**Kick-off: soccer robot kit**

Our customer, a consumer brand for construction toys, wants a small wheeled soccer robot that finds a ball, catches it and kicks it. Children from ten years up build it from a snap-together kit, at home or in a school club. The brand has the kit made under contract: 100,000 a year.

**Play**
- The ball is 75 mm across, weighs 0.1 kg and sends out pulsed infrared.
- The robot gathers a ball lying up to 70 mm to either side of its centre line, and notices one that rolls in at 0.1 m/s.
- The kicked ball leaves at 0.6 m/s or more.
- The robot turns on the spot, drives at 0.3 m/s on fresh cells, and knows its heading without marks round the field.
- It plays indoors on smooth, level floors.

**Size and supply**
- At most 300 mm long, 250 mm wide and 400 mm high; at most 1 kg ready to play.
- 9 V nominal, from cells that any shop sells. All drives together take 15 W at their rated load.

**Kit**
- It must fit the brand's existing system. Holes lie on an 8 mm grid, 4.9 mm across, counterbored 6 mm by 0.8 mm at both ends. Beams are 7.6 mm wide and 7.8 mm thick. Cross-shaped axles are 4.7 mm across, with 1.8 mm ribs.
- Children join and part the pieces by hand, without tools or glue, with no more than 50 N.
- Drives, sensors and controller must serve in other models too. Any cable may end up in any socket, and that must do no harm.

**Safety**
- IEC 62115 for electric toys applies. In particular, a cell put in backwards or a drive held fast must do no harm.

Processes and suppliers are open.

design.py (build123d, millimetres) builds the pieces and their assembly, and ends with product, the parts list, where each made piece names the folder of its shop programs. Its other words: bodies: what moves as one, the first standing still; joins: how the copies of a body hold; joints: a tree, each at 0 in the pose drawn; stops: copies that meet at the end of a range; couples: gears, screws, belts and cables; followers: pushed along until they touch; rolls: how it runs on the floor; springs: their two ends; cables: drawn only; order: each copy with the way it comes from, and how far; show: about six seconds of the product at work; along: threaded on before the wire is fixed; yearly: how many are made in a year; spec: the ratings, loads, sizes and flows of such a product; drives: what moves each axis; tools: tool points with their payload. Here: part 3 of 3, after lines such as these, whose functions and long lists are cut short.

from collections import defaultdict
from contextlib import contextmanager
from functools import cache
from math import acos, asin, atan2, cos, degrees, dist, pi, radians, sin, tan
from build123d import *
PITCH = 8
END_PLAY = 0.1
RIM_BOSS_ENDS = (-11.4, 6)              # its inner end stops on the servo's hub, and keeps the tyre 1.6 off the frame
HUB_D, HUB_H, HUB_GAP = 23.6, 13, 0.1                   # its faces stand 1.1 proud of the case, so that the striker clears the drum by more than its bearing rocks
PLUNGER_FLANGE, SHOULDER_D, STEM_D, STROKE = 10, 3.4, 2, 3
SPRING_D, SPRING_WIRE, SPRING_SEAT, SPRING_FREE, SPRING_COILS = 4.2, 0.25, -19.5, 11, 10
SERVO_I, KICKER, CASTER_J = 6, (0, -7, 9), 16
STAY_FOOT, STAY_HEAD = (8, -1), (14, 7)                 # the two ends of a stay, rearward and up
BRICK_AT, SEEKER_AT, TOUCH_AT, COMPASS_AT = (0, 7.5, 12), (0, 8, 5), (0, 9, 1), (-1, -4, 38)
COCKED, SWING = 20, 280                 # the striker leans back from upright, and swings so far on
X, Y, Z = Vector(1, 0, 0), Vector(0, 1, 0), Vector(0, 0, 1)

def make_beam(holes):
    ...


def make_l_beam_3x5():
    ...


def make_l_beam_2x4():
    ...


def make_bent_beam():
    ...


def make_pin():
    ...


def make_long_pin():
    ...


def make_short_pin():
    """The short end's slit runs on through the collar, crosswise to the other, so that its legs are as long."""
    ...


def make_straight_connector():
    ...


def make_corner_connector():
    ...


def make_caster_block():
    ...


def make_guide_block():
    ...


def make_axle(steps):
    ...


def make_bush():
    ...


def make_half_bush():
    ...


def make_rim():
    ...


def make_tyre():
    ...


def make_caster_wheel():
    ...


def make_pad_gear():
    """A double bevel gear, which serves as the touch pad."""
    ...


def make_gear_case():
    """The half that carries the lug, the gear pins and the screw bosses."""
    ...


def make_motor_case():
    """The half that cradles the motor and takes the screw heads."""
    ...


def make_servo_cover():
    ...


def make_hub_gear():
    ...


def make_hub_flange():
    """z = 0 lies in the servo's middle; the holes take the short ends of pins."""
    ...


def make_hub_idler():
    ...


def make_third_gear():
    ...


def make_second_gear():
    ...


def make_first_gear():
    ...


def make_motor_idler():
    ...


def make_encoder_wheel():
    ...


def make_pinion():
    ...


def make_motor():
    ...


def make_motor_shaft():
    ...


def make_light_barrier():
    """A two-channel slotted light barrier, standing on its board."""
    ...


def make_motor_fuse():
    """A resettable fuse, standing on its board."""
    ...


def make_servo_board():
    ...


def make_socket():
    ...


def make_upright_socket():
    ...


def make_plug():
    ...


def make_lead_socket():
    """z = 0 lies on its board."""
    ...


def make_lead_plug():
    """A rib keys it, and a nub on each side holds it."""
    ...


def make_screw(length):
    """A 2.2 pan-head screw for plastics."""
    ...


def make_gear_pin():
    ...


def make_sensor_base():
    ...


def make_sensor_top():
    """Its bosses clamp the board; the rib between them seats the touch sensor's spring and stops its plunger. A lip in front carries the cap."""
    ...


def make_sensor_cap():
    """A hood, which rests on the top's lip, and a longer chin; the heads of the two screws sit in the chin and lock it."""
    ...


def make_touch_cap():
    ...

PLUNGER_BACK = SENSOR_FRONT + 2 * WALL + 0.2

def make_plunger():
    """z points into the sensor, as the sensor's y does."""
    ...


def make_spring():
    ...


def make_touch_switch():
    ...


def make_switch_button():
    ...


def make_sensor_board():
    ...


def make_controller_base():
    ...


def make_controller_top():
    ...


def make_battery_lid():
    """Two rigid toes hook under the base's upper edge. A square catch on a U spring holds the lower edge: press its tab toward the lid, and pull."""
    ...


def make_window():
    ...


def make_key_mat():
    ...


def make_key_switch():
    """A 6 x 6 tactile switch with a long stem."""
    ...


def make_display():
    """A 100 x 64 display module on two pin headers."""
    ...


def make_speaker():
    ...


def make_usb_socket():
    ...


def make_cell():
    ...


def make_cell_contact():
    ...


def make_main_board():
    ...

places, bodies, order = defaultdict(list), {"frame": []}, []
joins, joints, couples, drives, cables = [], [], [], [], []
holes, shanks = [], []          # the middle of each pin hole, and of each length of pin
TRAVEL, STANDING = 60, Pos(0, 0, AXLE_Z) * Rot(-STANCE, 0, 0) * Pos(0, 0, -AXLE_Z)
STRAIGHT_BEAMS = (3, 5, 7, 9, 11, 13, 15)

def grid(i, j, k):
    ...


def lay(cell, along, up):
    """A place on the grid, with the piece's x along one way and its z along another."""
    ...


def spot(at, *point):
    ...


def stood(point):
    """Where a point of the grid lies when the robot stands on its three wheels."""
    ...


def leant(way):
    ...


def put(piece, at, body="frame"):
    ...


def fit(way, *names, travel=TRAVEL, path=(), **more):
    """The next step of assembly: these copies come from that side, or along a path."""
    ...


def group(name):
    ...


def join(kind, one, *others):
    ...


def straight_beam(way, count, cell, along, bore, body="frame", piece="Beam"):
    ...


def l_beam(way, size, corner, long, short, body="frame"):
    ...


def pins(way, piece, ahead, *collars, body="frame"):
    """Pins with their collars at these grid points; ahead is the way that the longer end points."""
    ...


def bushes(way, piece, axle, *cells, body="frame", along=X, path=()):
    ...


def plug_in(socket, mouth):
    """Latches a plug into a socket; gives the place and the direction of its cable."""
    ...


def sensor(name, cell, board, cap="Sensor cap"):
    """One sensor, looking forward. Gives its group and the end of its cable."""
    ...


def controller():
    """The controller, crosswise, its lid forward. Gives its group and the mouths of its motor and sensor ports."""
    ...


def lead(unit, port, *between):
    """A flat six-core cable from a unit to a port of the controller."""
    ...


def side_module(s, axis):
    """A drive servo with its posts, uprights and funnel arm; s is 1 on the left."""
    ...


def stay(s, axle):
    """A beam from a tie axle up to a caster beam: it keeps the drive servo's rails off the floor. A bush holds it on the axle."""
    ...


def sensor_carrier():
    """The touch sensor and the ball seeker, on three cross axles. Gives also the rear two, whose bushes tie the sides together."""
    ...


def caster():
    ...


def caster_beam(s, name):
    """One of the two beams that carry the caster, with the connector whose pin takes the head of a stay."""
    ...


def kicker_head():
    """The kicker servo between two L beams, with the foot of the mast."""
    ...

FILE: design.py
def upper_works():
    """The controller on its cross beams, the caster, the two stacks of the boom, the kicker and the mast."""
    brick, motor_ports, sensor_ports = controller()
    fork, pivot = caster()
    head, hub, kicker_end = kicker_head()
    compass, compass_end = sensor("compass", COMPASS_AT, "Compass board")
    both = lambda i, *rest: [(s * i, *rest) for s in (1, -1)]
    caster_beams = [caster_beam(1, "left caster beam"), caster_beam(-1, "right caster beam")]
    with group("upper works") as whole:
        fit(None, brick)
        # under the controller
        pins(-Z, "Long pin", -Z, *both(2, 8, 7.5), *both(2, 10, 7.5))
        for j in (8, 10):
            straight_beam(-Z, 11, (-5, j, 7), X, Z)
        pins(-Z, "Pin", Z, *both(5, 8, 6.5), *both(5, 10, 6.5))
        fit(-Z, *[put("Black connector", lay(cell, Y, Z)) for cell in both(5, 8, 6)])
        fit(-Z, *caster_beams)
        pins(Z, "Long pin", -Z, *both(2, CASTER_J, 6.5))
        for way, k in ((Z, 7), (-Z, 5)):
            straight_beam(way, 5, (-2, CASTER_J, k), X, Z)
        fit(-Z, fork)
        bushes(Z, "Bush", pivot, (0, CASTER_J, 8), body="caster", along=Z)
        # the boom
        straight_beam(Z, 13, (-SERVO_I, 7, 16), X, Z)
        pins(Z, "Long pin", Z, *both(2, 7, 16.5), *both(2, 8, 16.5), *both(2, 10, 16.5))
        for s in (1, -1):
            fit(Z, put("Corner connector", lay((s * SERVO_I, 7, 17), -s * X, (-s * X).cross(Z))))
            straight_beam(Z, 15, (2 * s, -3, 17), Y, Z)
        pins(Z, "Long pin", Z, *[cell for j in (-2, 2, 6) for cell in both(2, j, 17.5)])
        for k in (18, 19):          # the third layer lifts the kicker clear of the ball
            for cell in both(2, -3, k):
                straight_beam(Z, 15, cell, Y, Z)
        pins(Z, "Long pin", Z, *[cell for j in (-3, -1, 3, 9) for cell in both(2, j, 19.5)])
        fit(Z, head, travel=2 * TRAVEL)
        for s in (2, -2):
            for k in (20, 21):
                straight_beam(Z, 9, (s, 1, k), Y, Z)
            straight_beam(Z, 3, (s, -2, 21), Y, Z, piece="Black beam")
            straight_beam(Z, 5, (s, -7, 21), Y, Z)
        pins(Z, "Pin", Z, *[cell for j in (0, 1, 2, 8) for cell in both(2, j, 21.5)], (2, -7, 21.5), (-2, -4, 21.5))
        pins(Z, "Long pin", Z, (-2, -7, 21.5))
        for j in (-7, 0, 1):
            straight_beam(Z, 5, (-2, j, 22), X, Z)
        straight_beam(Z, 3, (-2, -4, 22), X, Z)
        for cell in both(2, 2, 22):
            straight_beam(Z, 7, cell, Y, Z)
        pins(Z, "Pin", Z, (0, -7, 22.5), (0, -4, 22.5))
        l_beam(Z, "3x5", (0, -7, 23), Y, -X)
        # the mast
        pins(X, "Blue pin", X, (-0.5, -5, 28))
        pins(X, "Pin", X, (-0.5, -3, 26), (-0.5, -3, 28))
        pins(X, "Long pin", -X, (-0.5, -5, 26))
        pins(-X, "Blue pin", X, (-1.5, -5, 24))
        for j in (-5, -3):
            straight_beam(X, 11, (0, j, 26), Z, X)
        pins(-X, "Long pin", -X, (-0.5, -5, 36), (-0.5, -3, 36), (-0.5, -3, 35))
        fit(-X, compass)
        l_beam(-X, "2x4", (-2, -3, 36), -Y, -Z)
    return whole, hub, kicker_end, compass_end, motor_ports, sensor_ports


def wheel(s, axis, hub):
    out, face = s * X, SERVO_I * PITCH + HUB_H
    middle = face + END_PLAY - RIM_BOSS_ENDS[0]
    at = lay((s * middle / PITCH, 0, 0), Y, out)
    with group(axis) as whole:
        rim = fit(None, put("Rim", at, axis))
        join("snap", rim, fit(out, put("Tyre", at, axis)))          # stretched over the rim's lip, it drives by its grip
    axle = fit(out, put("Axle 6", lay((s * ((face - 2 * HUB_H) / PITCH + 3), 0, 0), X, Z), axis))
    fit(out, whole)
    join("press", axle, hub, rim)
    bushes(out, "Yellow half bush", axle, (s * ((middle + RIM_BOSS_ENDS[1]) / PITCH + 0.25), 0, 0), body=axis)


def striker(hub):
    """Two legs, each a straight beam across a hub face, a bent beam outside it and a toe inside its knee. Gives the left toe and its tip.
    The toes lead the legs, so that they meet a ball on the pad from behind while the legs are still above it. They pass on either side of the pad, however far the head gives."""
    foot, face = Pos(grid(*KICKER)) * Rot(-COCKED, 0, 0), HUB_H + END_PLAY
    place = lambda x, n, x_dir, z_dir: foot * Location(Plane(X * x + Z * n * PITCH, x_dir=x_dir, z_dir=z_dir))
    part = lambda piece, *where: put(piece, place(*where), "kicker")

    def leg(s, name):
        out = s * X
        with group(name) as whole:
            fit(None, part("Beam 7", s * (face + PITCH / 2), -1, Z, X))
            fit(out, part("Blue long pin", s * (face + PITCH), 3, out, Y), part("Pin", s * (face + PITCH), 5, out, Y))
            fit(out, part("Bent beam", s * (face + 1.5 * PITCH), 7, -Z, -X))
            # the toe
            fit(-out, *[part("Pin", s * (face + PITCH), n, out, Y) for n in (6, 7)])
            toe = fit(-out, part("L beam 2x4", s * (face + PITCH / 2), 7, Y, -X))
        fit(out, *[part("Short pin", s * face, n, out, Y) for n in (-1, 1)])
        fit(out, whole)
        return toe

    join("press", hub, fit(X, put("Axle 5", foot, "kicker")))
    left_toe = leg(1, "left leg")
    leg(-1, "right leg")
    return left_toe, spot(foot, face + PITCH / 2, 3 * PITCH, 7 * PITCH)


left, left_hub, left_end = side_module(1, "left wheel")
right, right_hub, right_end = side_module(-1, "right wheel")
carrier, touch_end, seeker_end, ties = sensor_carrier()
upper, kicker_hub, kicker_end, compass_end, motor_ports, sensor_ports = upper_works()
with group("middle") as middle_works:
    fit(None, carrier)
    fit(Z, upper, travel=2 * TRAVEL)
    for _s in (1, -1):
        stay(_s, ties[STAY_FOOT[0]])
fit(None, left)
fit(-X, middle_works, travel=2 * TRAVEL)
fit(-X, right)
for _j, _axle in ties.items():          # between each servo's rails
    for _s in (1, -1):
        bushes(None, "Half bush", _axle, (_s * (SERVO_I - 0.25), _j, -1), path=[_s * X * PITCH / 2, -Z * TRAVEL])
wheel(1, "left wheel", left_hub)
wheel(-1, "right wheel", right_hub)
left_toe, toe_tip = striker(kicker_hub)
pad_axle = fit(-Y, put("Axle 5", lay((0, 2.5, TOUCH_AT[2]), Y, Z), "pad"))
join("press", pad_axle, "Plunger-1", fit(-Y, put("Pad gear", lay((0, 0.5, TOUCH_AT[2]), X, Y), "pad")))
joints += [{"name": name, "type": "slide", "on": "frame", "moves": name, "at": stood(grid(*TOUCH_AT)), "axis": leant(Y), "range": [0, STROKE]} for name in ("pad", "button")]
joins += [[pin_name, name, "snap"] for pin_name, at in shanks for name, hole in holes if (at - hole).length < 0.5]

# Supply: six AA cells, 9 V, 2.5 A (3.9 A while three motors start), through a resettable fuse and a switch that blocks both ways, onto the motor rail, which a 10 V suppressor clamps.
# The rail feeds three H-bridges (3.7 A peak, short-circuit proof, each held to 1.3 A) and two step-down converters that work apart.
# 5 V, 0.2 A: pin 4 of every port, for the three encoders and the three sensors. 3.3 V, 0.1 A: processor, radio, display, speaker; it holds down to 3.8 V, and the bridges cut out at 4.3.
# Port A: kicker motor and encoder. Port B: left wheel. Port C: right wheel. Each cable (2 A) carries two motor cores, ground, 5 V and two encoder cores.
# Port 1: compass. Port 2: ball seeker (both on clock and data). Port 3: touch switch (analogue core). Port 4 is free. Any cable may go into any port without harm.
# Inside, each motor and the speaker have two leads with a keyed plug (2 A).
# On each servo board a resettable fuse guards the motor: it holds 0.55 A and opens at 1.2 A, sooner when warm.
# The stop key resets the processor, which lets go of the bridges and the power switch: all stays off until the enter key is pressed. There is no brake and no fan.
port_a, port_b, port_c = [plug_in(*port) for port in motor_ports]
port_1, port_2, port_3 = [plug_in(*port) for port in sensor_ports[:3]]
lead(compass_end, port_1, (-6, 4, 322), (0, 29, 298), (10, 44, 256), (22, 57, 216), (38, 78, 184), (56, 100, 158), (74, 110, 126), (82, 104, 98), (86, 82, 94), (84, 68, 110), (80, 74, 132))
lead(seeker_end, port_2, (3, 95, 57), (16, 104, 52), (46, 112, 56), (66, 110, 66), (72, 98, 92), (76, 87, 116))
lead(touch_end, port_3, (4, 100, 29), (18, 104, 26), (36, 112, 20), (54, 115, 20), (66, 114, 35), (66, 115, 52), (72, 113, 72), (80, 98, 90), (78, 86, 105))
lead(kicker_end, port_a, (-7, -77, 211), (-36, -76, 220), (-60, -67, 212), (-66, -40, 180), (-70, 10, 160), (-84, 56, 150), (-80, 80, 143))

lead(left_end, port_b, (49, 120, 39), (50, 135, 46), (44, 136, 66), (22, 132, 90), (-20, 122, 106), (-60, 112, 118), (-78, 104, 123), (-79, 89, 125))
lead(right_end, port_c, (-52, 118, 46), (-64, 122, 68), (-78, 108, 94), (-80, 90, 108))

GREY, PALE, WHITE, BLACK = "#565b5e plastic", "#a9adb0 plastic", "#e4e4e8 plastic", "#18181a plastic"
BLUE, ORANGE, YELLOW, TAN, NATURAL = "#1f4fb0 plastic", "#e8581c plastic", "#e2cf3a plastic", "#d9c68e plastic", "#efeadc plastic"
POM, NYLON, STRONG_NYLON = "acetal (POM)", "PA6", "PA6-GF30"


def made(folder, material, finish, **more):
    return {"folder": folder, "material": material, "finish": finish, **more}


def bought(name, material, finish, grams):
    return {"bought": name, "material": material, "finish": finish, "grams": grams}


if __name__ == "__main__":
    def copies(name, piece):
        return [at * piece for at in places[name]]

    beams = {n: make_beam(n) for n in STRAIGHT_BEAMS}
    plain_pin, long_pin, half_bush, straight_connector = make_pin(), make_long_pin(), make_half_bush(), make_straight_connector()
    sensor_board = make_sensor_board()
    assembly = Compound(children=[
        *copies("Beam 3", beams[3]),  # Beam 3
        *copies("Beam 5", beams[5]),  # Beam 5
        *copies("Beam 7", beams[7]),  # Beam 7
        *copies("Beam 9", beams[9]),  # Beam 9
        *copies("Beam 11", beams[11]),  # Beam 11
        *copies("Beam 13", beams[13]),  # Beam 13
        *copies("Beam 15", beams[15]),  # Beam 15
        *copies("Axle 3", make_axle(3)),  # Axle 3
        *copies("Axle 5", make_axle(5)),  # Axle 5
        *copies("Axle 6", make_axle(6)),  # Axle 6
        *copies("Axle 12", make_axle(12)),  # Axle 12
        *copies("Black beam 3", beams[3]),  # Black beam 3
        *copies("L beam 3x5", make_l_beam_3x5()),  # L beam 3x5
        *copies("L beam 2x4", make_l_beam_2x4()),  # L beam 2x4
        *copies("Bent beam", make_bent_beam()),  # Bent beam
        *copies("Pin", plain_pin),  # Pin
        *copies("Blue pin", plain_pin),  # Blue pin
        *copies("Long pin", long_pin),  # Long pin
        *copies("Blue long pin", long_pin),  # Blue long pin
        *copies("Grey long pin", long_pin),  # Grey long pin
        *copies("Short pin", make_short_pin()),  # Short pin
        *copies("Straight connector", straight_connector),  # Straight connector
        *copies("Black connector", straight_connector),  # Black connector
        *copies("Corner connector", make_corner_connector()),  # Corner connector
        *copies("Caster block", make_caster_block()),  # Caster block
        *copies("Guide block", make_guide_block()),  # Guide block
        *copies("Bush", make_bush()),  # Bush
        *copies("Half bush", half_bush),  # Half bush
        *copies("Yellow half bush", half_bush),  # Yellow half bush
        *copies("Rim", make_rim()),  # Rim
        *copies("Tyre", make_tyre()),  # Tyre
        *copies("Caster wheel", make_caster_wheel()),  # Caster wheel
        *copies("Pad gear", make_pad_gear()),  # Pad gear
        *copies("Gear case", make_gear_case()),  # Gear case
        *copies("Motor case", make_motor_case()),  # Motor case
        *copies("Servo cover", make_servo_cover()),  # Servo cover
        *copies("Hub gear", make_hub_gear()),  # Hub gear
        *copies("Hub flange", make_hub_flange()),  # Hub flange
        *copies("Hub idler", make_hub_idler()),  # Hub idler
        *copies("Third gear", make_third_gear()),  # Third gear
        *copies("Second gear", make_second_gear()),  # Second gear
        *copies("First gear", make_first_gear()),  # First gear
        *copies("Motor idler", make_motor_idler()),  # Motor idler
        *copies("Pinion", make_pinion()),  # Pinion
        *copies("Encoder wheel", make_encoder_wheel()),  # Encoder wheel
        *copies("Sensor base", make_sensor_base()),  # Sensor base
        *copies("Sensor top", make_sensor_top()),  # Sensor top
        *copies("Sensor cap", make_sensor_cap()),  # Sensor cap
        *copies("Touch cap", make_touch_cap()),  # Touch cap
        *copies("Plunger", make_plunger()),  # Plunger
        *copies("Controller base", make_controller_base()),  # Controller base
        *copies("Controller top", make_controller_top()),  # Controller top
        *copies("Battery lid", make_battery_lid()),  # Battery lid
        *copies("Window", make_window()),  # Window
        *copies("Key mat", make_key_mat()),  # Key mat
        *copies("Cell contact", make_cell_contact()),  # Cell contact
        *copies("Spring", make_spring()),  # Spring
        *copies("Main board", make_main_board()),  # Main board
        *copies("Servo board", make_servo_board()),  # Servo board
        *copies("Compass board", sensor_board),  # Compass board
        *copies("Seeker board", sensor_board),  # Seeker board
        *copies("Touch board", sensor_board),  # Touch board
        *copies("Motor", make_motor()),  # Motor
        *copies("Motor shaft", make_motor_shaft()),  # Motor shaft
        *copies("Gear pin", make_gear_pin()),  # Gear pin
        *copies("Short screw", make_screw(9.5)),  # Short screw
        *copies("Long screw", make_screw(13)),  # Long screw
        *copies("Cell", make_cell()),  # Cell
        *copies("Light barrier", make_light_barrier()),  # Light barrier
        *copies("Motor fuse", make_motor_fuse()),  # Motor fuse
        *copies("Socket", make_socket()),  # Socket
        *copies("Upright socket", make_upright_socket()),  # Upright socket
        *copies("Plug", make_plug()),  # Plug
        *copies("Lead socket", make_lead_socket()),  # Lead socket
        *copies("Lead plug", make_lead_plug()),  # Lead plug
        *copies("USB socket", make_usb_socket()),  # USB socket
        *copies("Display", make_display()),  # Display
        *copies("Speaker", make_speaker()),  # Speaker
        *copies("Key switch", make_key_switch()),  # Key switch
        *copies("Touch switch", make_touch_switch()),  # Touch switch
        *copies("Switch button", make_switch_button()),  # Switch button
    ])

MOTOR_NAME = "DC motor 24 x 19, 9 V 3 W, 8200 rpm, 5 mN m at 0.55 A, 4.5 ohm"
SWITCH_NAME = "detector switch 12 V 50 mA, 0.2 N, closes at 0.5 of 3.5 mm stroke"
product = {
    "name": "Soccer robot",
    "yearly": 100000,           # kits a year: the robot is one model built from a mass-produced kit
    "pieces": {
        **{f"Beam {n}": made(f"beam_{n}", "ABS", GREY) for n in STRAIGHT_BEAMS},
        **{f"Axle {n}": made(f"axle_{n}", POM, PALE if n < 6 else BLACK) for n in (3, 5, 6, 12)},
        "Black beam 3": made("beam_3", "ABS", BLACK),
        "L beam 3x5": made("l_beam_3x5", "ABS", GREY),
        "L beam 2x4": made("l_beam_2x4", "ABS", GREY),
        "Bent beam": made("bent_beam", "ABS", GREY),
        "Pin": made("pin", NYLON, BLACK),
        "Blue pin": made("pin", NYLON, BLUE),
        "Long pin": made("long_pin", NYLON, BLACK),
        "Blue long pin": made("long_pin", NYLON, BLUE),
        "Grey long pin": made("long_pin", NYLON, PALE),
        "Short pin": made("short_pin", NYLON, PALE),
        "Straight connector": made("straight_connector", NYLON, PALE),
        "Black connector": made("straight_connector", NYLON, BLACK),
        "Corner connector": made("corner_connector", NYLON, PALE),
        "Caster block": made("caster_block", "ABS", GREY),
        "Guide block": made("guide_block", "ABS", GREY),
        "Bush": made("bush", "ABS", PALE),
        "Half bush": made("half_bush", "ABS", PALE),
        "Yellow half bush": made("half_bush", "ABS", YELLOW),
        "Rim": made("rim", "ABS", PALE),
        "Tyre": made("tyre", "rubber NR", "black rubber"),
        "Caster wheel": made("caster_wheel", "ABS", PALE),
        "Pad gear": made("pad_gear", POM, TAN),
        "Gear case": made("gear_case", "ABS", WHITE),
        "Motor case": made("motor_case", "ABS", WHITE),
        "Servo cover": made("servo_cover", "ABS", GREY),
        "Hub gear": made("hub_gear", POM, ORANGE),
        "Hub flange": made("hub_flange", POM, ORANGE),
        "Hub idler": made("hub_idler", STRONG_NYLON, NATURAL),
        "Third gear": made("third_gear", POM, NATURAL),
        "Second gear": made("second_gear", STRONG_NYLON, NATURAL),
        "First gear": made("first_gear", POM, NATURAL),
        "Motor idler": made("motor_idler", NYLON, NATURAL),
        "Pinion": made("pinion", POM, NATURAL),
        "Encoder wheel": made("encoder_wheel", NYLON, BLACK),
        "Sensor base": made("sensor_base", "ABS", GREY),
        "Sensor top": made("sensor_top", "ABS", WHITE),
        "Sensor cap": made("sensor_cap", "PC", BLACK),       # a grade that passes infrared
        "Touch cap": made("touch_cap", "ABS", GREY),
        "Plunger": made("plunger", POM, ORANGE),
        "Controller base": made("controller_base", "ABS", GREY),
        "Controller top": made("controller_top", "ABS", WHITE),
        "Battery lid": made("battery_lid", "ABS", "#d9d8d3 plastic"),
        "Window": made("window", "PC", "clear"),
        "Key mat": made("key_mat", "silicone", PALE),
        "Cell contact": made("cell_contact", "stainless spring steel 301", "nickel", flexible=True),
        "Spring": made("spring", "stainless steel 304", "stainless steel"),
        **{f"{name} board": made(f"{name.lower()}_board", "FR4", "green") for name in ("Main", "Servo", "Compass", "Seeker", "Touch")},
        "Motor": bought(MOTOR_NAME, "steel", "zinc steel", 36),
        "Motor shaft": bought(MOTOR_NAME, "steel", "steel", 0.6),
        "Gear pin": {"bought": "ISO2338 1.5x12"},
        "Short screw": {"bought": "TAPPING 2.2x9.5", "finish": "stainless steel"},      # not magnetic, for the compass
        "Long screw": {"bought": "TAPPING 2.2x13"},
        "Cell": {"bought": "CELL AA", "grams": 23},         # alkaline
        "Light barrier": bought("two-channel slotted light barrier 5 V, 3 mm gap", "PC", BLACK, 0.2),
        "Motor fuse": bought("resettable fuse, size 2018, holds 0.55 A, opens at 1.2 A", "FR4", BLACK, 0.1),
        "Socket": bought("modular socket 6P6C, side entry, 2 A", "PA6", BLACK, 1.8),
        "Upright socket": bought("modular socket 6P6C, top entry, 2 A", "PA6", BLACK, 1.8),
        "Plug": bought("modular plug 6P6C, 2 A", "PC", "clear", 1.5),
        "Lead socket": bought("JST PH socket, 2 poles, side entry, 2 A", "PA6", NATURAL, 0.3),
        "Lead plug": bought("JST PH plug, 2 poles, 2 A", "PA6", NATURAL, 0.1),
        "USB socket": bought("USB type B socket", "steel", "nickel", 3.5),
        "Display": bought("LCD module 100 x 64, 3.3 V", "glass", "#7f8c74 plastic", 12),
        "Speaker": bought("loudspeaker 18 mm, 16 ohm 0.3 W", "steel", BLACK, 2.5),
        "Key switch": bought("tactile switch 6 x 6 x 18, 12 V 50 mA", "PA6", BLACK, 0.5),
        "Touch switch": bought(SWITCH_NAME, "PA6", BLACK, 0.5),
        "Switch button": bought(SWITCH_NAME, POM, WHITE, 0.1),
    },
    "bodies": bodies,
    "joins": joins,
    "joints": joints,
    "couples": couples,
    "drives": drives,
    "stops": [{"joint": "pad", "at": 0, "between": ["Plunger-1", "Touch cap-1"]}, {"joint": "pad", "at": STROKE, "between": ["Plunger-1", "Sensor top-1"]}],
    "followers": [{"joint": "button", "between": ["Switch button-1", "Plunger-1"], "toward": -1}],      # by the switch's own spring
    "springs": [{"copy": "Spring-1", "from": ["frame", stood(grid(*TOUCH_AT) + SPRING_SEAT * Y)], "to": ["pad", stood(grid(*TOUCH_AT) + PLUNGER_BACK * Y)]}],
    "rolls": {"along": [0, -1, 0], "wheels": [["left wheel", "Tyre-1"], ["right wheel", "Tyre-2"], ["caster wheel", "Caster wheel-1"]]},
    "tools": [{"on": left_toe, "at": stood(toe_tip), "payload_kg": 0.1}],      # the ball, which it strikes and doesn't carry
    "cables": cables,
    "order": order,
    "show": [{"move": {"roll": 260}, "seconds": 1.3}, {"move": {"roll": 285, "pad": STROKE}, "seconds": 0.15}, {"move": {"roll": 320, "kicker": -250, "pad": 0}, "seconds": 0.45},
             {"move": {"roll": 330}, "seconds": 0.6}, {"move": {"kicker": 0}, "seconds": 1.5}, {"move": {"roll": 0}, "seconds": 2}],
    "spec": {"grams": 910, "volts": 9, "watts": 15},
}
